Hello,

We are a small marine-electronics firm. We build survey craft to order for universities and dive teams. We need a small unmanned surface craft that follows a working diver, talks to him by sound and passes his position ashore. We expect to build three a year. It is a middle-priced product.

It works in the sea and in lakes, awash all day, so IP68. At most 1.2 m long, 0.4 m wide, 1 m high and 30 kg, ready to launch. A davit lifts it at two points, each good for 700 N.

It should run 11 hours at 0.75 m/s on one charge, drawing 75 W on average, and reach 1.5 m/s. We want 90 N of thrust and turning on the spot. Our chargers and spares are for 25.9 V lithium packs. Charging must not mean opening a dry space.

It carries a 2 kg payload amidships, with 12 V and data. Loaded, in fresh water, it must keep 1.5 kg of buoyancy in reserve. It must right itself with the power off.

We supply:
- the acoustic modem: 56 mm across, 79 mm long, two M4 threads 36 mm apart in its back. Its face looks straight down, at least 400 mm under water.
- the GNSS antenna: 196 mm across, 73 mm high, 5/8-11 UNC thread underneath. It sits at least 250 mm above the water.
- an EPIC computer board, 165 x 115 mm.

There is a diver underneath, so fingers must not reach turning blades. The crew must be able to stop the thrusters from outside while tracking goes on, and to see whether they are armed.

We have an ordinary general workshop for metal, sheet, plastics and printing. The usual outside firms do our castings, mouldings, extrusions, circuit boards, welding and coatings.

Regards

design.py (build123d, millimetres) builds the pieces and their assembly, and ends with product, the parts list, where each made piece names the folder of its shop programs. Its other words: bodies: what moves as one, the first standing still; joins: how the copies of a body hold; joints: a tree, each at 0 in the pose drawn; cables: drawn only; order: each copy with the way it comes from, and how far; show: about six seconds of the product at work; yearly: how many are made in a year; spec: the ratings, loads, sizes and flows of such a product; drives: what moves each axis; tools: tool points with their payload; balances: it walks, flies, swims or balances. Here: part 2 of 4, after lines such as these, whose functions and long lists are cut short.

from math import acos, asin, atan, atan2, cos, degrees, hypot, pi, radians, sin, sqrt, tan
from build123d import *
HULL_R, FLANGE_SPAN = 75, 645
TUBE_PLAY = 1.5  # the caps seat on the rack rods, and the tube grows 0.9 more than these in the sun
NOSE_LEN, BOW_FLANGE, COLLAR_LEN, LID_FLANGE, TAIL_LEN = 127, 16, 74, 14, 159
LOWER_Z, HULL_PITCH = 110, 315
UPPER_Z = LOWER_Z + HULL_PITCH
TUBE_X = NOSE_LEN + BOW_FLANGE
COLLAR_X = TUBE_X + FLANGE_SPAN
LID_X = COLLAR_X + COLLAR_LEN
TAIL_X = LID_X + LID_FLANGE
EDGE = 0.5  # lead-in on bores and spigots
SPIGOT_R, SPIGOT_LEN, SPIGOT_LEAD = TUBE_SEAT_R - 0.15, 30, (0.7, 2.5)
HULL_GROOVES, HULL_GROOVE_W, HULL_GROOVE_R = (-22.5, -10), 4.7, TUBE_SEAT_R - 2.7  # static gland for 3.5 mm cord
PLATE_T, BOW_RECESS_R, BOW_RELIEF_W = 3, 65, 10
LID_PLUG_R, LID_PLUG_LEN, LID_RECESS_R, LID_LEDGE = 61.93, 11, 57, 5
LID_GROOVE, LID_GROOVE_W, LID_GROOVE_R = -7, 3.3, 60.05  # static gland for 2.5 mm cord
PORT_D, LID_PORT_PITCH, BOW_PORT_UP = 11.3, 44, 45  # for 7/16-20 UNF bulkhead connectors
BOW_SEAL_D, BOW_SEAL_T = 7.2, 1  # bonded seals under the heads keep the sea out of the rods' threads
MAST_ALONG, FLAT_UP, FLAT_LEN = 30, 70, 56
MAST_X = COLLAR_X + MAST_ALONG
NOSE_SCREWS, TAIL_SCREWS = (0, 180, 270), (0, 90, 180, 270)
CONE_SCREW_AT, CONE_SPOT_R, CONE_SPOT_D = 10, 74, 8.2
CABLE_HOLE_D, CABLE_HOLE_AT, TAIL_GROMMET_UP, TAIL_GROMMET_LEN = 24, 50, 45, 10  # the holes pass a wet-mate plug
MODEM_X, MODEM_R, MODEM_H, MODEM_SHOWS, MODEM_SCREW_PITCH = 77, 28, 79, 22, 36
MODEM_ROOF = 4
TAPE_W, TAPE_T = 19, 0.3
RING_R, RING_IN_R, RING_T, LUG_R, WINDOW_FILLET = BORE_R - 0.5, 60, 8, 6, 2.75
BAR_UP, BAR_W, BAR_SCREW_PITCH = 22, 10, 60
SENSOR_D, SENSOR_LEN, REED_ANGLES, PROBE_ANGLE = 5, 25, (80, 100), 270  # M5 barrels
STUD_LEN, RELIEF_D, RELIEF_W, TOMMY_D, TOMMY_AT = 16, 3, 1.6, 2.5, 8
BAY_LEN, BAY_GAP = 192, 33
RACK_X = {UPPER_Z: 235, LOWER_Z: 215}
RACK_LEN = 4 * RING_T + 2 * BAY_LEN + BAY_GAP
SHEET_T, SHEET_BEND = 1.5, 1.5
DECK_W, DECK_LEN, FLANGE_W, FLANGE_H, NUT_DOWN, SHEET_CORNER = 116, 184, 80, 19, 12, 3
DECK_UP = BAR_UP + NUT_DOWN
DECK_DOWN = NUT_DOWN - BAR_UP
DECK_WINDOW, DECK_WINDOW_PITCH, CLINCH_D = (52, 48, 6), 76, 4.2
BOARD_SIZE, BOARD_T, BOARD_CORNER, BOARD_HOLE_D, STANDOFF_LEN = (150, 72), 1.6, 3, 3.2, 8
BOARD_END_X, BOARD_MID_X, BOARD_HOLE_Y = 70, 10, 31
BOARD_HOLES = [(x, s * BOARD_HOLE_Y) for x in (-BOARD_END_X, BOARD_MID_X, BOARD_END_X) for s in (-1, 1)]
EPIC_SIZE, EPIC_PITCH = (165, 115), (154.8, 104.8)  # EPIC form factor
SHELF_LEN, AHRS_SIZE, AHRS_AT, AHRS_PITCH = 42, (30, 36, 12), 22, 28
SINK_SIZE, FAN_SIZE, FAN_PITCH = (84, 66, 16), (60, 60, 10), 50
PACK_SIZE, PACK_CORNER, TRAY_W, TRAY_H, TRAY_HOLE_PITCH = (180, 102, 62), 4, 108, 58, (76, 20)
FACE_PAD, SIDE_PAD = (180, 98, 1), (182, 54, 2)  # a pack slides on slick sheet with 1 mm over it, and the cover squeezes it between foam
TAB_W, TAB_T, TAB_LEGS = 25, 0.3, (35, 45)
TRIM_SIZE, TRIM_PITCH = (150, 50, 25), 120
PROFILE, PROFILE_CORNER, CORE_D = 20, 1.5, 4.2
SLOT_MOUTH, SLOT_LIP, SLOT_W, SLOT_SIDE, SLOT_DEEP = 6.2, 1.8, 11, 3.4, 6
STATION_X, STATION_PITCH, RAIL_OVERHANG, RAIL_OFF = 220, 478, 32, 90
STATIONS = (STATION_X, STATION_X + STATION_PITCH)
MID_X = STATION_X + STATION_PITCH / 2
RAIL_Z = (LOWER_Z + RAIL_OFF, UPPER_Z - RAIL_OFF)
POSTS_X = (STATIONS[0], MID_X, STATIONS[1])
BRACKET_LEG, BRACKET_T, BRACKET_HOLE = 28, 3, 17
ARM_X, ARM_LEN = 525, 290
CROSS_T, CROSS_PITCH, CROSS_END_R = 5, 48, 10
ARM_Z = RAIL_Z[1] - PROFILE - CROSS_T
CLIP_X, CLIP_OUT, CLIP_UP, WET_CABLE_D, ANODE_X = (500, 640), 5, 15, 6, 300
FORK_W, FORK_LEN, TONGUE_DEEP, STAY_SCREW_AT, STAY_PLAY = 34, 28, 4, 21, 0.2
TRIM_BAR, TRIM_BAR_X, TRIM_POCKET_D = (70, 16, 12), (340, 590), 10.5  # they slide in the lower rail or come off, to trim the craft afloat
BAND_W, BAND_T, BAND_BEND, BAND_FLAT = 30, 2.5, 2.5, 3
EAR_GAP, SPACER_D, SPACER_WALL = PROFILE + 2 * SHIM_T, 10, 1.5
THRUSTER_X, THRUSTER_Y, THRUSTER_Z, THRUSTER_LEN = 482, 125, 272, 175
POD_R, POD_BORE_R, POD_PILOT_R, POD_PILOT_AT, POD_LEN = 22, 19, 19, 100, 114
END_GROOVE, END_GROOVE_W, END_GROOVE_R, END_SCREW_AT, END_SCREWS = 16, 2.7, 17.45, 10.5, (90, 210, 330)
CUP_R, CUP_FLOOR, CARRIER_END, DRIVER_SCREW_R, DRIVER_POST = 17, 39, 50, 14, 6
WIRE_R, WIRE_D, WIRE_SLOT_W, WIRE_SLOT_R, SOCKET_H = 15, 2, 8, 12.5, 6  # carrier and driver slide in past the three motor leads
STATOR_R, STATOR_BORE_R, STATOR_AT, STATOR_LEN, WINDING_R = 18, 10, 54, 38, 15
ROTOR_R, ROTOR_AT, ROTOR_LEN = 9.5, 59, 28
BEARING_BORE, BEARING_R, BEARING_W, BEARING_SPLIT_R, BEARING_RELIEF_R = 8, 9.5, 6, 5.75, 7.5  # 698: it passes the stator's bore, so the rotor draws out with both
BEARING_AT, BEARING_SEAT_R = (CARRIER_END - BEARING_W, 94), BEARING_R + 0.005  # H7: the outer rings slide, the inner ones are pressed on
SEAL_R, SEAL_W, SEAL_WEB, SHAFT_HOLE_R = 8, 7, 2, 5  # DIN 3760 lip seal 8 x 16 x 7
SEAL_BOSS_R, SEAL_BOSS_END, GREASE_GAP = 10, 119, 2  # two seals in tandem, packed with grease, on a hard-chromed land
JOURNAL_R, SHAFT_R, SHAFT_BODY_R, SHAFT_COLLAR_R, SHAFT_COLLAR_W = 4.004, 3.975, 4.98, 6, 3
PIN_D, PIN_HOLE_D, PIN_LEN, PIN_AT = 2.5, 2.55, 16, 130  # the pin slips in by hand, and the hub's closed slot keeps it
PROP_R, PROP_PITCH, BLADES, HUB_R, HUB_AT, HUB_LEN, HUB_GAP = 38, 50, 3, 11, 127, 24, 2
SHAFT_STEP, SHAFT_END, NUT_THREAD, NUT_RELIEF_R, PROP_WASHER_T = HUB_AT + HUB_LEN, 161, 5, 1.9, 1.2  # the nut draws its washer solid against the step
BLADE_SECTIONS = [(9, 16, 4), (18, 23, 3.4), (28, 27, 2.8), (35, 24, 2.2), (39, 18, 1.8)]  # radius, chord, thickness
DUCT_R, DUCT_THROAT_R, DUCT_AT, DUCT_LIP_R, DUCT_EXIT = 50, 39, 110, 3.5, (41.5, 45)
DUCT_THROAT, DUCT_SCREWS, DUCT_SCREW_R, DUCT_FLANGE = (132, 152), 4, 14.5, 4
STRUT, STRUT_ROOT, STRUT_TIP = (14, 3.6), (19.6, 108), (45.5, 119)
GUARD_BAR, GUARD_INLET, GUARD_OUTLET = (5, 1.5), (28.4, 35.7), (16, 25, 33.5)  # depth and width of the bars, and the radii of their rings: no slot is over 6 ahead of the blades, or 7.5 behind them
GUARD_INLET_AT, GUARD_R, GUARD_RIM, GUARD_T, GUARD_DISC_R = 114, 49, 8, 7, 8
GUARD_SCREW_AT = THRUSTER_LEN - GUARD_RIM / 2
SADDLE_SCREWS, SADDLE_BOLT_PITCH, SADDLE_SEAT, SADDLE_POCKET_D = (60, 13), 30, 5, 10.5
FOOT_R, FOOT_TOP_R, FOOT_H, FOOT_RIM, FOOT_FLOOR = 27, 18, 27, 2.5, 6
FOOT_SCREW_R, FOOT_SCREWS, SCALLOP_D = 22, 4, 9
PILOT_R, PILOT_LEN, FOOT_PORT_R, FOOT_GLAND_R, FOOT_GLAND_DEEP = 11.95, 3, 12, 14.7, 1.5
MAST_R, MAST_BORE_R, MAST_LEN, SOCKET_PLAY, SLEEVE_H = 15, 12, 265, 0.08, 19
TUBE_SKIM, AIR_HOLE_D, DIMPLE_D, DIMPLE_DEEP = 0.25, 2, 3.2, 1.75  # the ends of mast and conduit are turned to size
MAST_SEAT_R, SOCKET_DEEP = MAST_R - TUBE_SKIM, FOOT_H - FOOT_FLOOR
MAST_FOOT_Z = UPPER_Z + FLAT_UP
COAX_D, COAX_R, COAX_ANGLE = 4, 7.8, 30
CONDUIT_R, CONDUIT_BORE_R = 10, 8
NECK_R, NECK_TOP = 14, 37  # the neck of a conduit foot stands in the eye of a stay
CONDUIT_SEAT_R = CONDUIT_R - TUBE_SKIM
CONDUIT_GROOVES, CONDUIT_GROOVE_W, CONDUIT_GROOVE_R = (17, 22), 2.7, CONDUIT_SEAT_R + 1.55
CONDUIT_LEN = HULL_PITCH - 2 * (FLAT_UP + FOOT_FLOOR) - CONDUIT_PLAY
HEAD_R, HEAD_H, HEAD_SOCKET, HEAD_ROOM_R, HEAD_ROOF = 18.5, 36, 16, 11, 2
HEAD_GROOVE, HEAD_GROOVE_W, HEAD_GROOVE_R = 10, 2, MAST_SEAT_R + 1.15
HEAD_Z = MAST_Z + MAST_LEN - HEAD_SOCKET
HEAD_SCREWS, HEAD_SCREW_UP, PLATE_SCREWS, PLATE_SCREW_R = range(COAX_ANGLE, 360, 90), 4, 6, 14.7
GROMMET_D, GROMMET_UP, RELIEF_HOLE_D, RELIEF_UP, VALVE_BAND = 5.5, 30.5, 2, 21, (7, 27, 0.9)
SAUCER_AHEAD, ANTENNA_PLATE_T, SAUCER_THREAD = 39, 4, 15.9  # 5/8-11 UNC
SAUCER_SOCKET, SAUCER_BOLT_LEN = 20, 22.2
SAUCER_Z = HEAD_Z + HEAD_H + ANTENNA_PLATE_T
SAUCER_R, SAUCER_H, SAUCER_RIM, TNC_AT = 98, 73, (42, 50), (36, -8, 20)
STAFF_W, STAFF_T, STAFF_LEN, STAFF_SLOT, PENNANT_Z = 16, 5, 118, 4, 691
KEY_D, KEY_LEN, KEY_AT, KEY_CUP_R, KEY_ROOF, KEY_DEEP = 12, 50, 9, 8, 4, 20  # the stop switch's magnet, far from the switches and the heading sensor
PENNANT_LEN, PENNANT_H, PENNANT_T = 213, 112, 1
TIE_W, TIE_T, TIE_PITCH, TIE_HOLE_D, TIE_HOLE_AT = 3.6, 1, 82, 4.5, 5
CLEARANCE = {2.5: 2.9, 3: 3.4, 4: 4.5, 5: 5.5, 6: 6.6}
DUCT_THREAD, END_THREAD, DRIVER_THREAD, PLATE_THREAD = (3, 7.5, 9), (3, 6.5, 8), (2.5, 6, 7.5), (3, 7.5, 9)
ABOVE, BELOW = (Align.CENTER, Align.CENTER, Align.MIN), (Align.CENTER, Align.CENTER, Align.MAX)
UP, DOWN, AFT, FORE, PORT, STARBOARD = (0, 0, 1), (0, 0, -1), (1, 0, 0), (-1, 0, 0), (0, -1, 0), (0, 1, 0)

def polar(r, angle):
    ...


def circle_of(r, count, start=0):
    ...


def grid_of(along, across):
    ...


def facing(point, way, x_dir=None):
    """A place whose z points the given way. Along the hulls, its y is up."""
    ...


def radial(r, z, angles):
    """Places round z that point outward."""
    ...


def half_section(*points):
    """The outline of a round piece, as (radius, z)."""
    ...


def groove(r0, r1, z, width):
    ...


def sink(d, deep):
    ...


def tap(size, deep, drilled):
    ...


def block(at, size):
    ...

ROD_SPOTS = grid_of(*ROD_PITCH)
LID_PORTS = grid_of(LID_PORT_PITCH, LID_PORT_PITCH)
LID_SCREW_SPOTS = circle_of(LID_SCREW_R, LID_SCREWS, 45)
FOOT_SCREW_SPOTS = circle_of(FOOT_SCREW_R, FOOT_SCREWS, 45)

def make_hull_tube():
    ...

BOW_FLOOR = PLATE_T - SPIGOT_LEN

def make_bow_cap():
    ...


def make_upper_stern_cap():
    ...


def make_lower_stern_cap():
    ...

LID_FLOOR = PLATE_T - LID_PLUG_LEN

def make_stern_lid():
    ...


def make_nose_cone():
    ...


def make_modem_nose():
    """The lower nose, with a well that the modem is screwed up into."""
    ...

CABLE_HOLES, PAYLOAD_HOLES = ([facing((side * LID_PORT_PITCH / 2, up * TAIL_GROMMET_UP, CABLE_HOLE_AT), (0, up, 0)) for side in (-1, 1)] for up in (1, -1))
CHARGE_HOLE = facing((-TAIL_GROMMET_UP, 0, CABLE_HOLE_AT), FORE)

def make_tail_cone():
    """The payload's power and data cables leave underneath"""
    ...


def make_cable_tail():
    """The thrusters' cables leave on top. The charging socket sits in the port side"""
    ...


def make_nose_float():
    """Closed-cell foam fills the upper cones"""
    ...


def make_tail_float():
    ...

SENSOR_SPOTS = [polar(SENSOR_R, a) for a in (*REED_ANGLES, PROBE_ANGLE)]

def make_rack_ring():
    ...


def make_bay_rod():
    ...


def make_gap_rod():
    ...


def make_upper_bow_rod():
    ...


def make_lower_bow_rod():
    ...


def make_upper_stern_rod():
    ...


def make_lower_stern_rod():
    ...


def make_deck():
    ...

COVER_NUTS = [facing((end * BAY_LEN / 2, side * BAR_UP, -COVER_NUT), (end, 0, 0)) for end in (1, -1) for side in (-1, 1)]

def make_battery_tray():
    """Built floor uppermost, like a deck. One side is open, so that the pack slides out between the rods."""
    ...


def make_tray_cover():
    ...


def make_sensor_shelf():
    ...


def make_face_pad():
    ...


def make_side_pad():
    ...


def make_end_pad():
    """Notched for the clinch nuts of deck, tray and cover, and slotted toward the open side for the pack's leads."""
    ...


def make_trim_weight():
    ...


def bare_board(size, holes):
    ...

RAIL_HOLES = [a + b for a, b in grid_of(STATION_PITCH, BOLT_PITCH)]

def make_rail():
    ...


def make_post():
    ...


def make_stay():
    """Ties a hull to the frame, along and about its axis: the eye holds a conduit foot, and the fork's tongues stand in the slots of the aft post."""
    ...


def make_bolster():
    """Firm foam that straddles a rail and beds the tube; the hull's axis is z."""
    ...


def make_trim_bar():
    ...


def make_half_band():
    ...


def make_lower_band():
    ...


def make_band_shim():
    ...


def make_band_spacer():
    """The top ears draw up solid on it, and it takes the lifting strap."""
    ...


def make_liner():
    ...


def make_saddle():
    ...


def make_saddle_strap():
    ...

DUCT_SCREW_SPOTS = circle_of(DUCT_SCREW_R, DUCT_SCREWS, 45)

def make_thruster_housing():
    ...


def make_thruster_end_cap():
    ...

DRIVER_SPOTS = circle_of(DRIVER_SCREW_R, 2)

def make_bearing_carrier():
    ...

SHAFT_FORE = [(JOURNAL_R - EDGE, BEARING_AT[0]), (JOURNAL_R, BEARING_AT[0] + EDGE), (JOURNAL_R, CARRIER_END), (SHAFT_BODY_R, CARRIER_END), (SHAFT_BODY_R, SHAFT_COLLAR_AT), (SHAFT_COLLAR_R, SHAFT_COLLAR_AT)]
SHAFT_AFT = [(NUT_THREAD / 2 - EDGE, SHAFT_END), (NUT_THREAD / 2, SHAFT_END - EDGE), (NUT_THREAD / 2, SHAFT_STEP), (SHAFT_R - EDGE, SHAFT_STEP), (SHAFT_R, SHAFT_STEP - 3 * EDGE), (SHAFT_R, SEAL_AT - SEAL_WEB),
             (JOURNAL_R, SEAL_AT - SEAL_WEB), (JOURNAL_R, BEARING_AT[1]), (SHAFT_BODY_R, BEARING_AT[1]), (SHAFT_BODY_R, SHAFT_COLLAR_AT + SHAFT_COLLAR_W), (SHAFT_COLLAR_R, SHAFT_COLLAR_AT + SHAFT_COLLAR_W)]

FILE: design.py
def make_propeller_shaft():
    with BuildPart() as shaft:
        revolve(half_section((0, BEARING_AT[0]), *SHAFT_FORE, *SHAFT_AFT[::-1], (0, SHAFT_END)), Axis.Z)
        groove(NUT_RELIEF_R, SHAFT_R, SHAFT_STEP, RELIEF_W)
        with Locations(facing((0, 0, PIN_AT), AFT)):
            Hole(PIN_HOLE_D / 2)
    return shaft.part


def guard_bars(z, rings, count, start, r0, r1):
    """Rings of rounded bar, and the spokes from r0 to r1 that carry them."""
    deep, wide = GUARD_BAR
    with BuildPart() as spoke:
        with BuildSketch(Plane((r0, 0, z), UP, AFT)):
            SlotOverall(deep + 1, wide)
        extrude(amount=r1 - r0)
    with BuildPart() as bars:
        with BuildSketch(Plane.XZ):
            with Locations(*[(r, z) for r in rings]):
                SlotOverall(deep, wide, rotation=90)
        revolve(axis=Axis.Z)
        with PolarLocations(0, count, start):
            add(spoke.part)
    return bars.part


def make_duct():
    """A foil ring, and four struts to a hub that sits on the housing's pilot and keeps the lip seals in."""
    lip_z, (exit_in, exit_out) = DUCT_AT + DUCT_LIP_R, DUCT_EXIT
    with BuildPart() as strut:
        for r, z in (STRUT_ROOT, STRUT_TIP):
            with BuildSketch(Plane((r, 0, z), UP, AFT)):
                Ellipse(STRUT[0] / 2, STRUT[1] / 2)
        loft()
    with BuildPart() as duct:
        with BuildSketch(Plane.XZ):
            with BuildLine():
                lip = TangentArc((DUCT_R, lip_z), polar(DUCT_LIP_R, 200) + Vector(DUCT_R - DUCT_LIP_R, lip_z), tangent=(0, -1))
                TangentArc((DUCT_THROAT_R, DUCT_THROAT[0]), lip @ 1, tangent=(0, -1))
                Polyline((DUCT_THROAT_R, DUCT_THROAT[0]), (DUCT_THROAT_R, DUCT_THROAT[1]), (exit_in, THRUSTER_LEN), (exit_out, THRUSTER_LEN))
                TangentArc((DUCT_R, lip_z), (exit_out, THRUSTER_LEN), tangent=(0, 1))
            make_face()
        revolve(axis=Axis.Z)
        revolve(half_section((0, POD_PILOT_AT + 0.3), (POD_R, POD_PILOT_AT + 0.3), (POD_R, POD_LEN + 2), (HUB_R, HUB_AT - HUB_GAP), (0, HUB_AT - HUB_GAP)), Axis.Z)
        with PolarLocations(0, DUCT_SCREWS):
            add(strut.part)
        add(guard_bars(GUARD_INLET_AT, GUARD_INLET, 4, 45, 20, 45))  # keeps fingers out of the inlet
        with Locations((0, 0, POD_LEN)):
            sink(2 * POD_PILOT_R + 0.4, POD_LEN)
        with Locations((0, 0, SEAL_BOSS_END + 0.3)):
            sink(2 * SEAL_BOSS_R + 0.6, SEAL_BOSS_END)
        with Locations((0, 0, HUB_AT)):
            sink(2 * SHAFT_HOLE_R + 2, HUB_AT - POD_LEN)
        with Locations(*[(x, y, HUB_AT) for x, y in DUCT_SCREW_SPOTS]):
            sink(6.4, HUB_AT - POD_LEN - DUCT_FLANGE)
            sink(CLEARANCE[3], HUB_AT - POD_LEN)
        with Locations(*radial(DUCT_R, GUARD_SCREW_AT, END_SCREWS)):
            sink(3, DUCT_R - DUCT_THROAT_R)
    return duct.part


def make_duct_guard():
    """A grid whose rim goes over the duct's tail. It comes off for the propeller."""
    exit_in, exit_out = DUCT_EXIT
    rim_z, top = THRUSTER_LEN - GUARD_RIM, THRUSTER_LEN + GUARD_T
    with BuildPart() as guard:
        revolve(half_section((exit_in, THRUSTER_LEN), (exit_out + 0.2, THRUSTER_LEN), (exit_out + 1.4, rim_z), (GUARD_R, rim_z), (GUARD_R, THRUSTER_LEN), (exit_in + 2, top), (exit_in, top)), Axis.Z)
        with Locations((0, 0, THRUSTER_LEN)):
            Cylinder(GUARD_DISC_R, GUARD_T, align=ABOVE)
        add(guard_bars(THRUSTER_LEN + GUARD_T / 2, GUARD_OUTLET, 8, 0, GUARD_DISC_R / 2, exit_in + 1.5))
        with Locations(*radial(GUARD_R, GUARD_SCREW_AT, END_SCREWS)):
            sink(CLEARANCE[3], GUARD_R - exit_in)
    return guard.part


def propeller(hand):
    with BuildPart() as blade:
        for r, chord, thick in BLADE_SECTIONS:
            with BuildSketch(Plane((r, 0, HUB_AT + HUB_LEN / 2), STARBOARD, AFT)):
                Ellipse(chord / 2, thick / 2, rotation=hand * degrees(atan(PROP_PITCH / (2 * pi * r))))
        loft()
        Cylinder(PROP_R, 2 * THRUSTER_LEN, mode=Mode.INTERSECT)
    with BuildPart() as screw_propeller:
        revolve(half_section((0, HUB_AT), (HUB_R, HUB_AT), (HUB_R, HUB_AT + HUB_LEN - 4), (HUB_R - 3, HUB_AT + HUB_LEN), (0, HUB_AT + HUB_LEN)), Axis.Z)
        with PolarLocations(0, BLADES, 90):
            add(blade.part)
        with Locations((0, 0, HUB_AT + HUB_LEN)):
            sink(BEARING_BORE + 0.3, HUB_LEN)
        with Locations((0, 0, PIN_AT + PIN_D / 2)):
            Box(PIN_LEN + 1, PIN_D + 0.3, HUB_LEN, align=BELOW, mode=Mode.SUBTRACT)
    return screw_propeller.part


def make_port_propeller():
    return propeller(-1)


def make_starboard_propeller():
    return propeller(1)


# ---------------------------------------------------------------- mast and conduit

FOOT_CONE = [(FOOT_TOP_R, FOOT_H), (FOOT_R, FOOT_RIM), (FOOT_R, 0)]
FOOT_PILOT = [(PILOT_R - EDGE, -PILOT_LEN), (PILOT_R, EDGE - PILOT_LEN), (PILOT_R, 0), (FOOT_R, 0)]


def socket_outline(tube_r):
    r = tube_r + SOCKET_PLAY
    return [(r + EDGE, FOOT_H), (r, FOOT_H - EDGE), (r, FOOT_FLOOR)]


FOOT_NECK = [(NECK_R - 2 * EDGE, NECK_TOP), (NECK_R, NECK_TOP - 2 * EDGE), (NECK_R, FOOT_H)]
NECK_MOUTH_R = CONDUIT_SEAT_R + SOCKET_PLAY + EDGE
CONDUIT_SOCKET = [(NECK_MOUTH_R + EDGE, NECK_TOP), (NECK_MOUTH_R, NECK_TOP - EDGE), *socket_outline(CONDUIT_SEAT_R)]


def foot(socket, neck=()):
    with BuildPart() as base:
        revolve(half_section((0, -PILOT_LEN), *FOOT_PILOT[:-1], *FOOT_CONE[::-1], *neck[::-1], *socket, (0, FOOT_FLOOR)), Axis.Z)
        with Locations(*[(x, y, FOOT_H) for x, y in FOOT_SCREW_SPOTS]):
            sink(SCALLOP_D, FOOT_H - FOOT_FLOOR)
            sink(CLEARANCE[4], FOOT_H)
    return base.part


def make_mast_foot():
    with BuildPart() as base:
        add(foot(socket_outline(MAST_SEAT_R)))
        Hole(3)  # M6 for the rod antenna
        with Locations(polar(COAX_R, COAX_ANGLE)):
            Hole(GROMMET_D / 2)
        with Locations(polar(COAX_R, COAX_ANGLE + 180)):
            Hole(AIR_HOLE_D / 2)  # opens the hulls to the relief hole in the masthead
    return base.part


def make_conduit_foot():
    with BuildPart() as base:
        add(foot(CONDUIT_SOCKET, FOOT_NECK))
        Hole(CONDUIT_BORE_R)
        for z in CONDUIT_GROOVES:
            groove(CONDUIT_BORE_R, CONDUIT_GROOVE_R, z, CONDUIT_GROOVE_W)
    return base.part


def seat_of(r, socket):
    """A tube's turned end, as (radius, distance from the end)."""
    seat_r = r - TUBE_SKIM
    return [(seat_r - EDGE, 0), (seat_r, 3 * EDGE), (seat_r, socket + EDGE), (r, socket + 4 * EDGE)]


def seated_tube(r, bore_r, length, top_socket):
    with BuildPart() as tube:
        revolve(half_section((bore_r, 0), *seat_of(r, SOCKET_DEEP), *[(x, length - z) for x, z in seat_of(r, top_socket)[::-1]], (bore_r, length)), Axis.Z)
    return tube.part


DIMPLES = radial(MAST_SEAT_R, MAST_LEN - HEAD_SOCKET + HEAD_SCREW_UP, [a - COAX_ANGLE for a in HEAD_SCREWS])


def make_mast():
    with BuildPart() as mast:
        add(seated_tube(MAST_R, MAST_BORE_R, MAST_LEN, HEAD_SOCKET))
        with Locations(*DIMPLES):
            sink(DIMPLE_D, DIMPLE_DEEP)  # blind, for the tips of the head's screws
    return mast.part


def make_conduit():
    return seated_tube(CONDUIT_R, CONDUIT_BORE_R, CONDUIT_LEN, SOCKET_DEEP)


HEAD_BORE = [(MAST_SEAT_R + SOCKET_PLAY + EDGE, 0), (MAST_SEAT_R + SOCKET_PLAY, EDGE), (MAST_SEAT_R + SOCKET_PLAY, HEAD_SOCKET), (HEAD_ROOM_R, HEAD_SOCKET), (HEAD_ROOM_R, HEAD_H - HEAD_ROOF)]
PLATE_SCREW_SPOTS = circle_of(PLATE_SCREW_R, PLATE_SCREWS)
GROMMET_PLACE = radial(HEAD_R, GROMMET_UP, [COAX_ANGLE + 180])[0]
RELIEF_PLACE = radial(HEAD_R, RELIEF_UP, [COAX_ANGLE + 60])[0]


def make_masthead():
    with BuildPart() as head:
        revolve(half_section(*HEAD_BORE[::-1], (HEAD_R, 0), (HEAD_R, HEAD_H - EDGE), (HEAD_R - EDGE, HEAD_H), (0, HEAD_H), (0, HEAD_H - HEAD_ROOF)), Axis.Z)
        groove(MAST_SEAT_R, HEAD_GROOVE_R, HEAD_GROOVE, HEAD_GROOVE_W)
        with Locations(*radial(HEAD_R, HEAD_SCREW_UP, HEAD_SCREWS)):
            sink(3, HEAD_R / 2)
        with Locations(*[(x, y, HEAD_H) for x, y in PLATE_SCREW_SPOTS]):
            tap(*PLATE_THREAD)
        with Locations(GROMMET_PLACE):
            sink(GROMMET_D, HEAD_R / 2)
        with Locations(RELIEF_PLACE):
            sink(RELIEF_HOLE_D, HEAD_R / 2)  # vents the hulls under the rubber band
    return head.part


def make_antenna_plate():
    with BuildPart() as plate:
        with BuildSketch():
            with Locations((-SAUCER_AHEAD / 2, 0)):
                SlotCenterToCenter(SAUCER_AHEAD, 2 * HEAD_R)
            with Locations(*PLATE_SCREW_SPOTS):
                Circle(CLEARANCE[3] / 2, mode=Mode.SUBTRACT)
            with Locations((-SAUCER_AHEAD, 0)):
                Circle(SAUCER_THREAD / 2 + 0.3, mode=Mode.SUBTRACT)
        extrude(amount=ANTENNA_PLATE_T)
    return plate.part


def staff_points():
    slot = PENNANT_T / 2 + 0.15
    half = [(0, STAFF_T / 2), (STAFF_W, STAFF_T / 2), (STAFF_W, slot), (STAFF_W - STAFF_SLOT, slot)]
    return [(x, -y) for x, y in half] + half[::-1]


def make_pennant_staff():
    with BuildPart() as staff:
        with BuildSketch():
            Polygon(*staff_points(), align=None)
        extrude(amount=STAFF_LEN / 2, both=True)
        with Locations(*[facing((TIE_HOLE_AT, 0, side * TIE_PITCH / 2), STARBOARD) for side in (-1, 1)]):
            Hole(TIE_HOLE_D / 2)
        with Locations((KEY_AT, 0, -STAFF_LEN / 2)):
            Cylinder(KEY_CUP_R, KEY_ROOF + KEY_DEEP, align=BELOW)
        with Locations((KEY_AT, 0, -STAFF_LEN / 2 - KEY_ROOF)):
            sink(KEY_D, KEY_DEEP)
            Box(KEY_CUP_R + 1, 2, KEY_DEEP, align=(Align.MIN, Align.CENTER, Align.MAX), mode=Mode.SUBTRACT)  # the slit lets the cup grip the magnetic key
    return staff.part


def make_pennant():
    with BuildPart() as pennant:
        with BuildSketch() as outline:
            Polygon((0, -PENNANT_H / 2), (PENNANT_LEN + 3, 0), (0, PENNANT_H / 2), align=None)
            fillet(outline.vertices().sort_by(Axis.X)[-1], 1)
        extrude(amount=PENNANT_T)
    return pennant.part


# ---------------------------------------------------------------- bought parts

def hexagon(across_flats, z, height):
    with BuildSketch(Plane.XY.offset(z)) as outline:
        RegularPolygon(across_flats / 2, 6, major_radius=False)
    return extrude(outline.sketch, height, mode=Mode.PRIVATE)


def shank(d, length):
    return [(0, -length), (0.4 * d, -length), (d / 2, 0.1 * d - length), (d / 2, 0)]


def cap_screw(d, length):
    """ISO 4762."""
    head, key = {3: (5.5, 2.5), 4: (7, 3)}[d]
    with BuildPart() as screw:
        revolve(half_section(*shank(d, length), (head / 2, 0), (head / 2, 0.9 * d), (0.45 * head, d), (0, d)), Axis.Z)
        add(hexagon(key, 0.45 * d, d), mode=Mode.SUBTRACT)
    return screw.part


def button_screw(d, length):
    """ISO 7380."""
    head, high, key = {3: (5.7, 1.65, 2), 4: (7.6, 2.2, 2.5), 5: (9.5, 2.75, 3), 6: (10.5, 3.3, 4)}[d]
    with BuildPart() as screw:
        with BuildSketch(Plane.XZ):
            with BuildLine():
                Polyline((0.2 * head, high), (0, high), *shank(d, length), (head / 2, 0), (head / 2, 0.15 * high))
                RadiusArc((head / 2, 0.15 * high), (0.2 * head, high), -0.55 * head)
            make_face()
        revolve(axis=Axis.Z)
        add(hexagon(key, 0.4 * high, high), mode=Mode.SUBTRACT)
    return screw.part


def pan_screw(d, length):
    """ISO 7045."""
    head, high = {2.5: (5, 2.1), 3: (5.6, 2.4)}[d]
    with BuildPart() as screw:
        revolve(half_section(*shank(d, length), (head / 2, 0), (head / 2, 0.45 * high), (0.29 * head, high), (0, high)), Axis.Z)
        with Locations((0, 0, high)):
            with PolarLocations(0, 2, 0, 180):
                Box(d, 0.2 * d, 0.55 * high, align=BELOW, mode=Mode.SUBTRACT)
    return screw.part


def lock_nut(d):
    """ISO 7040."""
    flats, high, top = {5: (8, 4.7, 6.2), 6: (10, 5.2, 7)}[d]
    with BuildPart() as nut:
        add(hexagon(flats, 0, high))
        revolve(half_section((0, high), (0.47 * flats, high), (0.4 * flats, top), (0, top)), Axis.Z)
        Hole(d / 2)
    return nut.part


def sleeve(bore, outside, length, z=0):
    with BuildPart() as ring:
        revolve(half_section((bore / 2, z), (outside / 2, z), (outside / 2, z + length), (bore / 2, z + length)), Axis.Z)
    return ring.part


def o_ring(bore, cord):
    with BuildPart() as ring:
        Torus((bore + cord) / 2, cord / 2)
    return ring.part


def rod(d, length):
    with BuildPart() as bar:
        Cylinder(d / 2, length, align=ABOVE)
    return bar.part


def make_clinch_nut():
    with BuildPart() as nut:
        revolve(half_section((1.5, -0.9), (CLINCH_D / 2, -0.9), (CLINCH_D / 2, 0), (3.15, 0), (3.15, 1.5), (1.5, 1.5)), Axis.Z)
    return nut.part


def make_slot_nut():
    """z = 0 is the face of the profile."""
    half = [(2.9, -0.6), (2.9, -SLOT_LIP), (5, -SLOT_LIP), (5, -3.3), (3.1, -5.2)]
    with BuildPart() as nut:
        with BuildSketch(Plane.YZ):
            Polygon(*half, *[(-y, z) for y, z in half[::-1]], align=None)
        extrude(amount=5, both=True)
        Hole(2.5)
    return nut.part


def make_corner_bracket():
    """Its legs lie along x and z."""
    with BuildPart() as bracket:
        with BuildSketch(Plane.XZ):
            Polygon((0, 0), (BRACKET_LEG, 0), (BRACKET_LEG, BRACKET_T), (BRACKET_T, BRACKET_LEG), (0, BRACKET_LEG), align=None)
        extrude(amount=9, both=True)
        with Locations((BRACKET_T, 0, BRACKET_T)):
            Box(BRACKET_LEG, 13, BRACKET_LEG, align=(Align.MIN, Align.CENTER, Align.MIN), mode=Mode.SUBTRACT)
        with Locations(Pos(BRACKET_HOLE, 0, BRACKET_T), facing((BRACKET_T, 0, BRACKET_HOLE), AFT)):
            sink(CLEARANCE[5], BRACKET_T)
    return bracket.part


def make_profile_cap():
    with BuildPart() as cap:
        with BuildSketch():
            RectangleRounded(PROFILE, PROFILE, PROFILE_CORNER)
        extrude(amount=3)
        Cylinder(CORE_D / 2 + 0.04, 7, align=BELOW)
    return cap.part


def make_cable_clip():
    """z = 0 lies on the rail, and y is up."""
    with BuildPart() as clip:
        with BuildSketch(Plane.YZ):
            with Locations((-6, 0)):
                Rectangle(CLIP_UP + 6, 3, align=Align.MIN)
            with Locations((CLIP_UP, CLIP_OUT)):
                Circle(CLIP_OUT)
                Circle(WET_CABLE_D / 2 + 0.2, mode=Mode.SUBTRACT)
                Rectangle(2 * CLIP_OUT, 0.75 * WET_CABLE_D, align=(Align.MIN, Align.CENTER), mode=Mode.SUBTRACT)
        extrude(amount=6, both=True)
        Hole(CLEARANCE[5] / 2)
    return clip.part


def make_anode():
    with BuildPart() as anode:
        revolve(half_section((2.75, 0), (12.5, 0), (12.5, 6), (9, 10), (5.5, 10), (5.5, 5), (2.75, 5)), Axis.Z)
    return anode.part


PORT_THREAD, PORT_SHANK, PORT_HEX, PLUG_THREAD, PLUG_SEAT, PLUG_LEN = 11.1, 14, 8, 16, 20, 48


def port_fitting(top_d, top):
    """A 7/16-20 shank and a hexagon with an O-ring groove, as on wet-mate connectors."""
    with BuildPart() as fitting:
        add(hexagon(19, 0, PORT_HEX))
        Cylinder(top_d / 2, top, align=ABOVE)
        Cylinder(PORT_THREAD / 2, PORT_SHANK, align=BELOW)
        groove(5.95, 7.95, 0, 1.15)
    return fitting.part


def make_vent_plug():
    with BuildPart() as valve:
        add(port_fitting(14, 16))
        with Locations((0, 0, PORT_HEX)):
            sink(6, PORT_HEX + PORT_SHANK)
    return valve.part


SOCKET_TAIL = 30


def make_charge_socket():
    with BuildPart() as socket:
        revolve(half_section((0, -SOCKET_TAIL), (4.5, -SOCKET_TAIL), (PLUG_THREAD / 2, -16), (PLUG_THREAD / 2, PLUG_SEAT), (0, PLUG_SEAT)), Axis.Z)
    return socket.part


def make_port_nut():
    with BuildPart() as nut:
        add(hexagon(16, 0, 5))
        Hole(PORT_THREAD / 2)
    return nut.part


def wet_plug(*tail):
    with BuildPart() as plug:
        revolve(half_section((PLUG_THREAD / 2, PORT_HEX + 1), (10.5, PORT_HEX + 1), (10.5, 30), *tail, (0, tail[-1][1]), (0, PLUG_SEAT), (PLUG_THREAD / 2, PLUG_SEAT)), Axis.Z)
    return plug.part


def make_gland():
    with BuildPart() as gland:
        revolve(half_section((0, -8), (6, -8), (6, 5.5), (8.35, 5.5), (8.35, 16), (6, 22), (0, 22)), Axis.Z)
        add(hexagon(15, 0, 3.5))
        Hole(3.25)
    return gland.part


def make_lip_seal():
    with BuildPart() as seal:
        revolve(half_section((4.3, 0), (SEAL_R + 0.1, 0), (SEAL_R + 0.1, SEAL_W), (6.8, SEAL_W), (6.8, 1.5), (5.4, 1.5), (5.4, 6), (4.4, 6), (3.75, 4.8), (4.3, 3)), Axis.Z)
    return seal.part


def make_stator():
    with BuildPart() as stator:
        revolve(half_section((11, 0), (17, 0), (17, 5), (STATOR_R - 0.02, 5), (STATOR_R - 0.02, STATOR_LEN), (11, STATOR_LEN), (11, STATOR_LEN - 5),
                             (STATOR_BORE_R, STATOR_LEN - 5), (STATOR_BORE_R, 5), (11, 5)), Axis.Z)
    return stator.part


MOTOR_SOCKET_Y = 8


def make_motor_driver():
    """A round board on two posts, notched for the motor's leads. Its parts, the supply's socket and the motor's keyed socket face the end cap."""
    with BuildPart() as driver:
        with Locations((0, 0, DRIVER_POST)):
            Cylinder(CUP_R - 0.5, BOARD_T, align=ABOVE)
        with Locations((0, -WIRE_R, DRIVER_POST)):
            Box(WIRE_SLOT_W, WIRE_SLOT_W, BOARD_T, align=ABOVE, mode=Mode.SUBTRACT)
        with Locations(*DRIVER_SPOTS):
            Cylinder(2.3, DRIVER_POST, align=ABOVE)
            Hole(CLEARANCE[2.5] / 2)
        block((0, 1, DRIVER_POST + BOARD_T), (12, 7, SOCKET_H))
        block((0, 2.5 - MOTOR_SOCKET_Y, DRIVER_POST + BOARD_T), (12, 5, SOCKET_H))
        for x in (-6, 0, 6):
            block((x, 9, DRIVER_POST + BOARD_T), (5, 6, 1))
    return driver.part


def make_modem():
    with BuildPart() as modem:
        Cylinder(MODEM_R, MODEM_H, align=ABOVE)
        fillet(modem.edges().sort_by(Axis.Z)[0], 7)
        with Locations((0, 0, MODEM_H)):
            Cylinder(6, 8, align=ABOVE)
            with Locations((0, -MODEM_SCREW_PITCH / 2), (0, MODEM_SCREW_PITCH / 2)):
                sink(4, 10)
    return modem.part


def make_battery_pack():
    with BuildPart() as pack:
        Box(*PACK_SIZE, align=ABOVE)
        fillet(pack.edges().filter_by(Axis.X), PACK_CORNER)
    return pack.part


def make_pull_tab():
    """Stuck on top of a pack; its free end hangs down behind the cover. The origin is the pack's corner."""
    on_top, down = TAB_LEGS
    with BuildPart() as tab:
        with BuildSketch(Plane.YZ) as section:
            Polygon((on_top, 0), (on_top, TAB_T), (-TAB_T, TAB_T), (-TAB_T, -down), (0, -down), (0, 0), align=None)
            fillet(section.vertices().sort_by_distance((-TAB_T, TAB_T, 0))[0], PACK_CORNER + TAB_T)
            fillet(section.vertices().sort_by_distance((0, 0, 0))[0], PACK_CORNER)
        extrude(amount=TAB_W / 2, both=True)
    return tab.part


def module(size, holes, parts):
    """A bought board with its larger parts, as (x, y, length, width, height)."""
    with BuildPart() as board:
        add(bare_board(size, holes))
        for x, y, *part in parts:
            block((x, y, BOARD_T), part)
    return board.part


SMALL_BOARD, SMALL_HOLES = (70, BOARD_SIZE[1]), grid_of(BOARD_END_X - BOARD_MID_X, 2 * BOARD_HOLE_Y)
MONITOR_HOLES = grid_of(2 * BOARD_END_X, 2 * BOARD_HOLE_Y)


def make_computer():
    return module(EPIC_SIZE, grid_of(*EPIC_PITCH), [(-76, -20, 12, 12, 11), (-77, 14, 10, 18, 9), (-72, 34, 20, 15, 13), (72, -25, 21, 16, 13), (76, -3, 13, 14, 13), (77, 20, 10, 18, 9),
                                                    (0, -48, 70, 14, 5), (-20, 48, 52, 9, 9), (35, 48, 26, 9, 9)])


FAN_SPOTS, FAN_THREAD = grid_of(FAN_PITCH, FAN_PITCH), 9


def make_heat_sink():
    length, width, height = SINK_SIZE
    with BuildPart() as heat_sink:
        Box(length, width, 5, align=ABOVE)
        with GridLocations(0, 8, 1, 9):
            Box(length, 2, height, align=ABOVE)
        with Locations(*[(x, y, height) for x, y in FAN_SPOTS]):
            Cylinder(3.5, height, align=BELOW)
            sink(3, FAN_THREAD)
    return heat_sink.part


def make_fan():
    size, _, thick = FAN_SIZE
    with BuildPart() as fan:
        with BuildSketch():
            RectangleRounded(size, size, 4)
            Circle(size / 2 - 1.5, mode=Mode.SUBTRACT)
            Circle(13)
            with Locations(*FAN_SPOTS):
                Circle(CLEARANCE[3] / 2, mode=Mode.SUBTRACT)
        extrude(amount=thick)
        with PolarLocations(0, 2, 0, 180):
            Box(size, 3, 1.5, align=ABOVE)
        with PolarLocations(19, 7):
            with Locations((0, 0, 6)):
                Box(16, 11, 1, rotation=(30, 0, 0))
    return fan.part


def make_receiver():
    return module(SMALL_BOARD, SMALL_HOLES, [(-4, 0, 42, 50, 5), (30, 4, 10, 8, 8), (30, 20, 10, 12, 7)])


def make_radio():
    return module(SMALL_BOARD, SMALL_HOLES, [(8, 8, 34, 34, 4), (-25, 16, 20, 15, 12), (30, -14, 10, 8, 8)])


def make_battery_monitor():
    return module(BOARD_SIZE, MONITOR_HOLES, [(70, -19, 10, 14, 7), (70, 19, 10, 14, 7), (70, -4, 10, 8, 7), (20, -14, 12, 12, 2), (20, 14, 12, 12, 2),
                                              *[(x, y, 7, 12, 3) for x in range(-55, 6, 10) for y in (-16, 16)]])


def make_attitude_unit():
    with BuildPart() as unit:
        Box(*AHRS_SIZE, align=ABOVE)
        fillet(unit.edges().filter_by(Axis.Z), 3)
        with Locations(*[facing((0, side * AHRS_PITCH / 2, 0), DOWN) for side in (-1, 1)]):
            sink(3, 7)
    return unit.part


def make_barrel_sensor():
    """z = 0 is the face that its hexagon draws up against."""
    with BuildPart() as sensor:
        with Locations((0, 0, -RING_T)):
            Cylinder(SENSOR_D / 2, SENSOR_LEN, align=ABOVE)
        add(hexagon(7, 0, 3))
    return sensor.part


def make_rod_antenna():
    with BuildPart() as antenna:
        revolve(half_section((0, -11), (3, -11), (3, 0), (5, 0), (5, 150), (4, 154), (3, 235), (0, 236)), Axis.Z)
    return antenna.part


TNC_THREAD, TNC_SOCKET, TNC_LEN = 11.1, 9, 34  # 7/16-28 UNEF


def make_saucer_base():
    x, y, z = TNC_AT
    with BuildPart() as base:
        revolve(half_section((0, 0), (16, 0), (17, 2), (48, 22), (83, SAUCER_RIM[0] - 3), (SAUCER_R - 3, SAUCER_RIM[0] - 2), (SAUCER_R - 3, SAUCER_RIM[0]), (0, SAUCER_RIM[0])), Axis.Z)
        with Locations(facing(TNC_AT, STARBOARD)):
            Cone(11, 8, 32, align=ABOVE)
        with BuildSketch(Plane.XZ.offset(-y)):
            with Locations((x, z - 10)):
                SlotCenterToCenter(20, 18, rotation=90)
        extrude(amount=SAUCER_R, mode=Mode.SUBTRACT)
        with Locations(facing(TNC_AT, PORT)):
            Cylinder(TNC_THREAD / 2, TNC_SOCKET, align=ABOVE)
        with Locations(facing((0, 0, 0), DOWN)):
            sink(SAUCER_THREAD, SAUCER_SOCKET)
    return base.part


def make_radome():
    low, high = SAUCER_RIM
    with BuildPart() as radome:
        with BuildSketch(Plane.XZ):
            with BuildLine():
                Polyline((0, SAUCER_H), (0, low), (SAUCER_R - 1, low), (SAUCER_R, low + 1), (SAUCER_R, high - 2), (SAUCER_R - 2, high), (SAUCER_R - 7, high + 1), (SAUCER_R - 11, high + 5), (10, SAUCER_H - 1))
                TangentArc((0, SAUCER_H), (10, SAUCER_H - 1), tangent=(1, 0))
            make_face()
        revolve(axis=Axis.Z)
        with PolarLocations(SAUCER_R, 4, 65):
            with Locations((0, 0, low)):
                Box(4, 36, high - low, align=ABOVE, mode=Mode.SUBTRACT)
    return radome.part


def make_tnc_plug():
    with BuildPart() as plug:
        revolve(half_section((TNC_THREAD / 2, 1), (7.3, 1), (7.3, 16), (5.5, 17), (5.5, 24), (3.5, 25), (3.5, TNC_LEN), (0, TNC_LEN), (0, TNC_SOCKET), (TNC_THREAD / 2, TNC_SOCKET)), Axis.Z)
    return plug.part


def make_saucer_bolt():
    with BuildPart() as bolt:
        add(hexagon(23.8, 0, 10))
        Cylinder(SAUCER_THREAD / 2, SAUCER_BOLT_LEN, align=BELOW)
    return bolt.part


def make_grommet():
    with BuildPart() as grommet:
        bore_r, shank_r = COAX_D / 2 - 0.1, GROMMET_D / 2 + 0.1
        revolve(half_section((bore_r, -9), (shank_r, -9), (shank_r, 0), (3.4, 0), (3, 3), (bore_r, 3)), Axis.Z)
    return grommet.part


def make_cable_tie():
    """Drawn tight round the mast and through the staff."""
    x, y = MAST_R + TIE_HOLE_AT - 1.3, STAFF_T / 2
    touch = polar(MAST_R, degrees(atan2(y, x) + acos(MAST_R / hypot(x, y))))
    with BuildSketch() as inside:
        with BuildLine():
            Polyline(touch, (x, y), (x, -y), (touch[0], -touch[1]))
            ThreePointArc(touch, (-MAST_R, 0), (touch[0], -touch[1]))
        make_face()
    with BuildPart() as tie:
        with BuildSketch():
            add(inside.sketch)
            offset(amount=TIE_T)
            add(inside.sketch, mode=Mode.SUBTRACT)
        extrude(amount=TIE_W / 2, both=True)
        with Locations((x + 2.5, -y - 2.5)):
            Box(6, 5, TIE_W + 1)
    return tie.part


# ---------------------------------------------------------------- where the copies stand

HULLS, SIDES = (LOWER_Z, UPPER_Z), (-1, 1)


def ring_x(z):
    """The forward faces of a hull's four rings, from the bow."""
    first = RACK_X[z]
    return [first, first + RING_T + BAY_LEN, first + 2 * RING_T + BAY_LEN + BAY_GAP, first + RACK_LEN - RING_T]


def bay_x(z, bay):
    """The middle of the forward (0) or aft (1) bay."""
    return ring_x(z)[2 * bay] + RING_T + BAY_LEN / 2


def along(x, z, y=0):
    return facing((x, y, z), AFT)


def spots(place, points, z=0):
    return [place * Pos(x, y, z) for x, y in points]


FLIP = Rot(180, 0, 0)
BOWS = [facing((TUBE_X, 0, z), FORE) for z in HULLS]
COLLARS, LIDS, TAILS = ([along(x, z) for z in HULLS] for x in (COLLAR_X, LID_X, TAIL_X))
NOSES = [facing((NOSE_LEN, 0, z), FORE) for z in HULLS]
CONE_SPOTS = [[base * place for place in radial(CONE_SPOT_R, CONE_SCREW_AT, screws)] for bases, screws in ((NOSES, NOSE_SCREWS), (TAILS, TAIL_SCREWS)) for base in bases]

# Decks: power, monitor, computer, radio, converter. Trays: aft, forward
DECKS = [Pos(bay_x(z, bay), 0, z + up) for z, bay, up in ((LOWER_Z, 1, DECK_UP), (LOWER_Z, 0, DECK_UP), (UPPER_Z, 1, DECK_DOWN), (UPPER_Z, 1, DECK_UP), (UPPER_Z, 0, DECK_DOWN))]
TRAYS = [Pos(bay_x(LOWER_Z, bay), 0, LOWER_Z - DECK_UP) * FLIP for bay in (1, 0)]
COVERS = [facing((bay_x(LOWER_Z, bay), -TRAY_W / 2, LOWER_Z), PORT, AFT) for bay in (1, 0)]
SHELF = Pos(ring_x(UPPER_Z)[0], 0, UPPER_Z + DECK_UP)
# The outer faces of the flanges, each aft one before its forward one; z points into the ring
FLANGE_SPOTS = [sheet * facing((end * BAY_LEN / 2, side * BAR_SCREW_PITCH / 2, -NUT_DOWN), (end, 0, 0)) for sheet in DECKS + TRAYS for end in (1, -1) for side in SIDES]
FLANGE_SPOTS += [cover * nut for cover in COVERS for nut in COVER_NUTS]
FLANGE_SPOTS += [SHELF * facing((0, side * BAR_SCREW_PITCH / 2, -NUT_DOWN), AFT) for side in SIDES]
ON_STANDOFFS = Pos(0, 0, STANDOFF_LEN - SHEET_T)
POWER, MONITOR, COMPUTER, CONVERTER = (DECKS[k] * ON_STANDOFFS for k in (0, 1, 2, 4))
RECEIVER, RADIO = (DECKS[3] * ON_STANDOFFS * Pos(side * (BOARD_END_X + BOARD_MID_X) / 2, 0, 0) for side in (1, -1))
BOARD_SPOTS = [spots(POWER, BOARD_HOLES), spots(MONITOR, MONITOR_HOLES), spots(COMPUTER, grid_of(*EPIC_PITCH)), spots(RECEIVER, SMALL_HOLES) + spots(RADIO, SMALL_HOLES), spots(CONVERTER, BOARD_HOLES)]
FAN = COMPUTER * Pos(0, 0, BOARD_T + SINK_SIZE[2])
PACKS = [Pos(bay_x(LOWER_Z, bay), 0, LOWER_Z - DECK_UP + SHEET_T + FACE_PAD[2]) for bay in (1, 0)]
# Under the top of the upper tube: the stop switch and its lamp at the aft ring, and the main switch amidships, out of reach of the same magnet
STOP_LAMP, STOP_SWITCH, MAIN_SWITCH = (facing((ring_x(UPPER_Z)[ring], 0, UPPER_Z), FORE) * Pos(*SENSOR_SPOTS[k]) for ring, k in ((3, 0), (3, 1), (1, 0)))
# Ports, the lower hull's before the upper's. On the lids: port bottom, port top, starboard bottom, starboard top
LID_SPOTS = [spots(lid, LID_PORTS, LID_FLOOR) for lid in LIDS]
BOW_PORTS = [bow * Pos(0, BOW_PORT_UP, BOW_FLOOR) for bow in BOWS]
THRUSTER_PORTS, CHARGE_PORT = LID_SPOTS[0][1::2], LID_SPOTS[0][2]
PAYLOAD_DATA, PAYLOAD_POWER, SERVICE_PORT = (LID_SPOTS[1][k] for k in (0, 2, 3))
CONNECTORS, VENTS = [*THRUSTER_PORTS, PAYLOAD_DATA, PAYLOAD_POWER, SERVICE_PORT, BOW_PORTS[0]], [LID_SPOTS[0][0], LID_SPOTS[1][1], BOW_PORTS[1]]
PORTS = [*CONNECTORS, CHARGE_PORT, *VENTS]
CHARGE_SOCKET = TAILS[0] * CHARGE_HOLE * Pos(0, 0, TAIL_GROMMET_LEN)
# Each wet group of metal has its own anode, on a seat left bare: the frame, each bow cap, and each lid with its collar and feet
CAP_ANODES = [bow * Pos(0, 0, BOW_FLOOR) for bow in BOWS] + [lid * Pos(0, 0, LID_FLOOR) for lid in LIDS]
FEET = [Pos(MAST_X, 0, LOWER_Z + FLAT_UP), Pos(MAST_X, 0, UPPER_Z - FLAT_UP) * FLIP, Pos(MAST_X, 0, MAST_FOOT_Z)]
HEAD, SAUCER = Pos(MAST_X, 0, HEAD_Z), Pos(MAST_X - SAUCER_AHEAD, 0, SAUCER_Z)
THRUSTERS = [along(THRUSTER_X, THRUSTER_Z, side * THRUSTER_Y) for side in SIDES]
SADDLES = [along(ARM_X, THRUSTER_Z, side * THRUSTER_Y) for side in SIDES]
BRACKET_WAYS = (1, -1, -1)
BRACKETS = [facing((x + way * PROFILE / 2, 0, z + up * PROFILE / 2), (0, 0, up), (way, 0, 0)) for z, up in zip(RAIL_Z, (1, -1)) for x, way in zip(POSTS_X, BRACKET_WAYS)]
CLIPS = [facing((x, side * PROFILE / 2, RAIL_Z[0]), (0, side, 0), (-side, 0, 0)) for side in SIDES for x in CLIP_X]
ANODE = facing((ANODE_X, -PROFILE / 2, RAIL_Z[0]), PORT, AFT)
STAYS = [facing((STATIONS[1], 0, z + up * PROFILE / 2), (0, 0, up), AFT) for z, up in zip(RAIL_Z, (1, -1))]
TRIM_BARS = [Pos(x, 0, RAIL_Z[0] + PROFILE / 2) for x in TRIM_BAR_X]
# Screws that go into slot nuts, on the face of the profile with x along the slot: through 3 mm, then through 5 mm
THIN_SLOTS = [b * Pos(BRACKET_HOLE, 0, 0) for b in BRACKETS] + [b * facing((0, 0, BRACKET_HOLE), AFT, UP) for b in BRACKETS] + CLIPS
THICK_SLOTS = [facing((ARM_X + side * CROSS_PITCH / 2, 0, RAIL_Z[1] - PROFILE / 2), DOWN, AFT) for side in SIDES]
THICK_SLOTS += [facing((ARM_X, side * CROSS_PITCH / 2, ARM_Z + PROFILE / 2), UP, STARBOARD) for side in SIDES]
THICK_SLOTS += [facing((ARM_X, side * THRUSTER_Y + k * SADDLE_BOLT_PITCH / 2, ARM_Z - PROFILE / 2), DOWN, STARBOARD) for side in SIDES for k in SIDES]
THICK_SLOTS += [ANODE, *TRIM_BARS, *[stay * Pos(STAY_SCREW_AT, 0, 0) for stay in STAYS]]
# Band bolts, from port: through the lower rail, the upper rail and the top ears
BOLTS = [facing((MID_X + x, -EAR_GAP / 2 - BAND_T, z), PORT) for z in (*RAIL_Z, UPPER_Z + RAIL_OFF) for x in RAIL_HOLES]
EARS_ACROSS, WASHER_T = EAR_GAP + 2 * BAND_T, 1.6

if __name__ == "__main__":
    hull_tube, bow_cap, stern_lid, rack_ring, deck, battery_tray = make_hull_tube(), make_bow_cap(), make_stern_lid(), make_rack_ring(), make_deck(), make_battery_tray()
    bay_rod, gap_rod, face_pad, side_pad, end_pad, trim_weight = make_bay_rod(), make_gap_rod(), make_face_pad(), make_side_pad(), make_end_pad(), make_trim_weight()
    lower_bow_rod, upper_bow_rod, lower_stern_rod, upper_stern_rod = make_lower_bow_rod(), make_upper_bow_rod(), make_lower_stern_rod(), make_upper_stern_rod()
    rail, post, half_band, lower_band, liner, saddle, saddle_strap = make_rail(), make_post(), make_half_band(), make_lower_band(), make_liner(), make_saddle(), make_saddle_strap()
    housing, end_cap, carrier, shaft, duct, conduit_foot = make_thruster_housing(), make_thruster_end_cap(), make_bearing_carrier(), make_propeller_shaft(), make_duct(), make_conduit_foot()
    clinch_nut, slot_nut, bracket, profile_cap, cable_clip, port_nut = make_clinch_nut(), make_slot_nut(), make_corner_bracket(), make_profile_cap(), make_cable_clip(), make_port_nut()
    gland, lip_seal, stator, motor_driver, battery_pack, cable_tie = make_gland(), make_lip_seal(), make_stator(), make_motor_driver(), make_battery_pack(), make_cable_tie()
    stay, bolster, trim_bar, band_shim, band_spacer, anode, pull_tab = make_stay(), make_bolster(), make_trim_bar(), make_band_shim(), make_band_spacer(), make_anode(), make_pull_tab()
    connector, vent_plug, cable_plug, dummy_plug = port_fitting(PLUG_THREAD, PLUG_SEAT), make_vent_plug(), wet_plug((7, 33), (4.5, PLUG_LEN)), wet_plug((8, 33))
    m4x12, m4x16, m3x10, m4x8, m3x8, m3x6, m3x12 = cap_screw(4, 12), cap_screw(4, 16), cap_screw(3, 10), button_screw(4, 8), button_screw(3, 8), button_screw(3, 6), button_screw(3, 12)
    m3x16, m5x8, m5x10, m5x12, m5x25, m6x40 = button_screw(3, 16), button_screw(5, 8), button_screw(5, 10), button_screw(5, 12), button_screw(5, 25), button_screw(6, 40)
    pan_3x5, pan_3x10, pan_driver, bow_seal, prop_washer = pan_screw(3, 5), pan_screw(3, 10), pan_screw(2.5, 12), sleeve(4, BOW_SEAL_D, BOW_SEAL_T), sleeve(5.3, 15, PROP_WASHER_T)
    nut_m5, nut_m6, washer_m6, standoff, stud = lock_nut(5), lock_nut(6), sleeve(6.4, 12, WASHER_T), sleeve(3, CLINCH_D, STANDOFF_LEN), rod(5, 35)
    hull_seal, lid_seal, port_seal, foot_seal, conduit_seal, pod_seal = o_ring(135, 3.5), o_ring(120, 2.5), o_ring(12, 1.5), o_ring(24, 2), o_ring(19, 2), o_ring(34.5, 2)
    inner_ring, outer_ring = sleeve(BEARING_BORE, 2 * BEARING_SPLIT_R, BEARING_W), sleeve(2 * BEARING_SPLIT_R + 0.2, 2 * BEARING_R, BEARING_W)
    rotor, drive_pin, sensor, tape = sleeve(10, 2 * ROTOR_R, ROTOR_LEN), rod(PIN_D, PIN_LEN), make_barrel_sensor(), sleeve(2 * HULL_R, 2 * (HULL_R + TAPE_T), TAPE_W)
    assembly = Compound(children=[
        *[along(TUBE_X + TUBE_PLAY, z) * hull_tube for z in HULLS],  # Hull tube
        *[place * bow_cap for place in BOWS],  # Bow cap
        COLLARS[0] * make_lower_stern_cap(),  # Lower stern cap-1
        COLLARS[1] * make_upper_stern_cap(),  # Upper stern cap-1
        *[place * stern_lid for place in LIDS],  # Stern lid
        NOSES[0] * make_modem_nose(),  # Modem nose-1
        NOSES[1] * make_nose_cone(),  # Nose cone-1
        TAILS[0] * make_cable_tail(),  # Cable tail-1
        TAILS[1] * make_tail_cone(),  # Tail cone-1
        *[TAILS[0] * hole * sleeve(WET_CABLE_D - 0.4, CABLE_HOLE_D + 1, TAIL_GROMMET_LEN) for hole in CABLE_HOLES],  # Tail grommet
        *[TAILS[1] * hole * rod(CABLE_HOLE_D + 1, TAIL_GROMMET_LEN) for hole in PAYLOAD_HOLES],  # Blind grommet
        TAILS[0] * CHARGE_HOLE * sleeve(PLUG_THREAD - 0.4, CABLE_HOLE_D + 1, TAIL_GROMMET_LEN),  # Socket grommet-1
        NOSES[1] * make_nose_float(),  # Nose float-1
        TAILS[1] * make_tail_float(),  # Tail float-1
        *[cap * Pos(0, 0, z + HULL_GROOVE_W / 2) * hull_seal for cap in COLLARS + BOWS for z in HULL_GROOVES],  # Hull O-ring
        *[lid * Pos(0, 0, LID_GROOVE + LID_GROOVE_W / 2) * lid_seal for lid in LIDS],  # Lid O-ring
        *[place * bow_seal for bow in BOWS for place in spots(bow, ROD_SPOTS, BOW_FLOOR)],  # Bow seal
        *[place * m4x12 for bow in BOWS for place in spots(bow, ROD_SPOTS, BOW_FLOOR + BOW_SEAL_T)],  # Bow screw
        *[place * m4x12 for lid in LIDS for place in spots(lid, LID_SCREW_SPOTS, LID_LEDGE)],  # Lid screw
        *[place * m4x8 for places in CONE_SPOTS for place in places],  # Cone screw
        *[place * tape for place in BOWS + LIDS],  # Seam tape
        *[place * connector for place in CONNECTORS],  # Bulkhead connector
        CHARGE_PORT * connector,  # Charge connector-1
        *[place * vent_plug for place in VENTS],  # Vent plug
        *[place * Pos(0, 0, 0.55) * port_seal for place in PORTS],  # Port O-ring
        *[place * Pos(0, 0, -PLATE_T) * FLIP * port_nut for place in PORTS],  # Port nut
        *[place * cable_plug for place in (*THRUSTER_PORTS, BOW_PORTS[0])],  # Cable plug
        *[place * dummy_plug for place in (PAYLOAD_DATA, PAYLOAD_POWER, SERVICE_PORT)],  # Dummy plug
        CHARGE_PORT * cable_plug,  # Charge plug-1
        CHARGE_SOCKET * make_charge_socket(),  # Charge socket-1
        CHARGE_SOCKET * dummy_plug,  # Charge cap-1
        *[place * anode for place in (ANODE, *CAP_ANODES)],  # Anode
        *[place * Pos(0, 0, CROSS_T) * m5x12 for place in CAP_ANODES],  # Anode screw
        Pos(MODEM_X, 0, 0) * make_modem(),  # Acoustic modem-1
        *[Pos(MODEM_X, side * MODEM_SCREW_PITCH / 2, MODEM_H + MODEM_ROOF) * m4x12 for side in SIDES],  # Modem screw

        *[along(x, z) * rack_ring for z in HULLS for x in ring_x(z)[::-1]],  # Rack ring
        *[place * lower_stern_rod for place in spots(along(ring_x(LOWER_Z)[3] + RING_T, LOWER_Z), ROD_SPOTS)],  # Lower stern rod
        *[place * upper_stern_rod for place in spots(along(ring_x(UPPER_Z)[3] + RING_T, UPPER_Z), ROD_SPOTS)],  # Upper stern rod
        *[place * bay_rod for z in HULLS for k in (2, 0) for place in spots(along(ring_x(z)[k] + RING_T, z), ROD_SPOTS)],  # Bay rod
        *[place * gap_rod for z in HULLS for place in spots(along(ring_x(z)[1] + RING_T, z), ROD_SPOTS)],  # Gap rod
        *[place * lower_bow_rod for place in spots(along(TUBE_X + SPIGOT_LEN, LOWER_Z), ROD_SPOTS)],  # Lower bow rod
        *[place * upper_bow_rod for place in spots(along(TUBE_X + SPIGOT_LEN, UPPER_Z), ROD_SPOTS)],  # Upper bow rod
        *[place * deck for place in DECKS],  # Deck
        *[place * battery_tray for place in TRAYS],  # Battery tray
        *[place * make_tray_cover() for place in COVERS],  # Tray cover
        SHELF * make_sensor_shelf(),  # Sensor shelf-1
        *[place * Pos(0, 0, -SHEET_T) * FLIP * clinch_nut for place in FLANGE_SPOTS],  # Clinch nut
        *[place * Pos(0, 0, RING_T) * m3x12 for place in FLANGE_SPOTS],  # Ring screw
        *[place * Pos(0, 0, -STANDOFF_LEN) * standoff for board in BOARD_SPOTS for place in board],  # Standoff
        *[place * Pos(0, 0, BOARD_T) * m3x6 for board in BOARD_SPOTS for place in board],  # Board screw
        *[place * battery_pack for place in PACKS],  # Battery pack
        *[place * Pos(0, -PACK_SIZE[1] / 2, PACK_SIZE[2]) * pull_tab for place in PACKS],  # Pull tab
        *[sheet * Pos(0, 0, -SHEET_T - FACE_PAD[2]) * face_pad for sheet in DECKS[:2] + TRAYS],  # Face pad
        *[tray * facing((0, side * (TRAY_W / 2 - SHEET_T), -DECK_UP), (0, -side, 0)) * side_pad for tray in TRAYS for side in SIDES],  # Side pad
        *[tray * facing((end * (BAY_LEN / 2 - SHEET_T), 0, -DECK_UP), (-end, 0, 0), STARBOARD) * end_pad for tray in TRAYS for end in SIDES],  # End pad
        *[tray * FLIP * trim_weight for tray in TRAYS],  # Trim weight
        *[tray * Pos(side * TRIM_PITCH / 2, 0, -SHEET_T) * stud for tray in TRAYS for side in SIDES],  # Trim stud
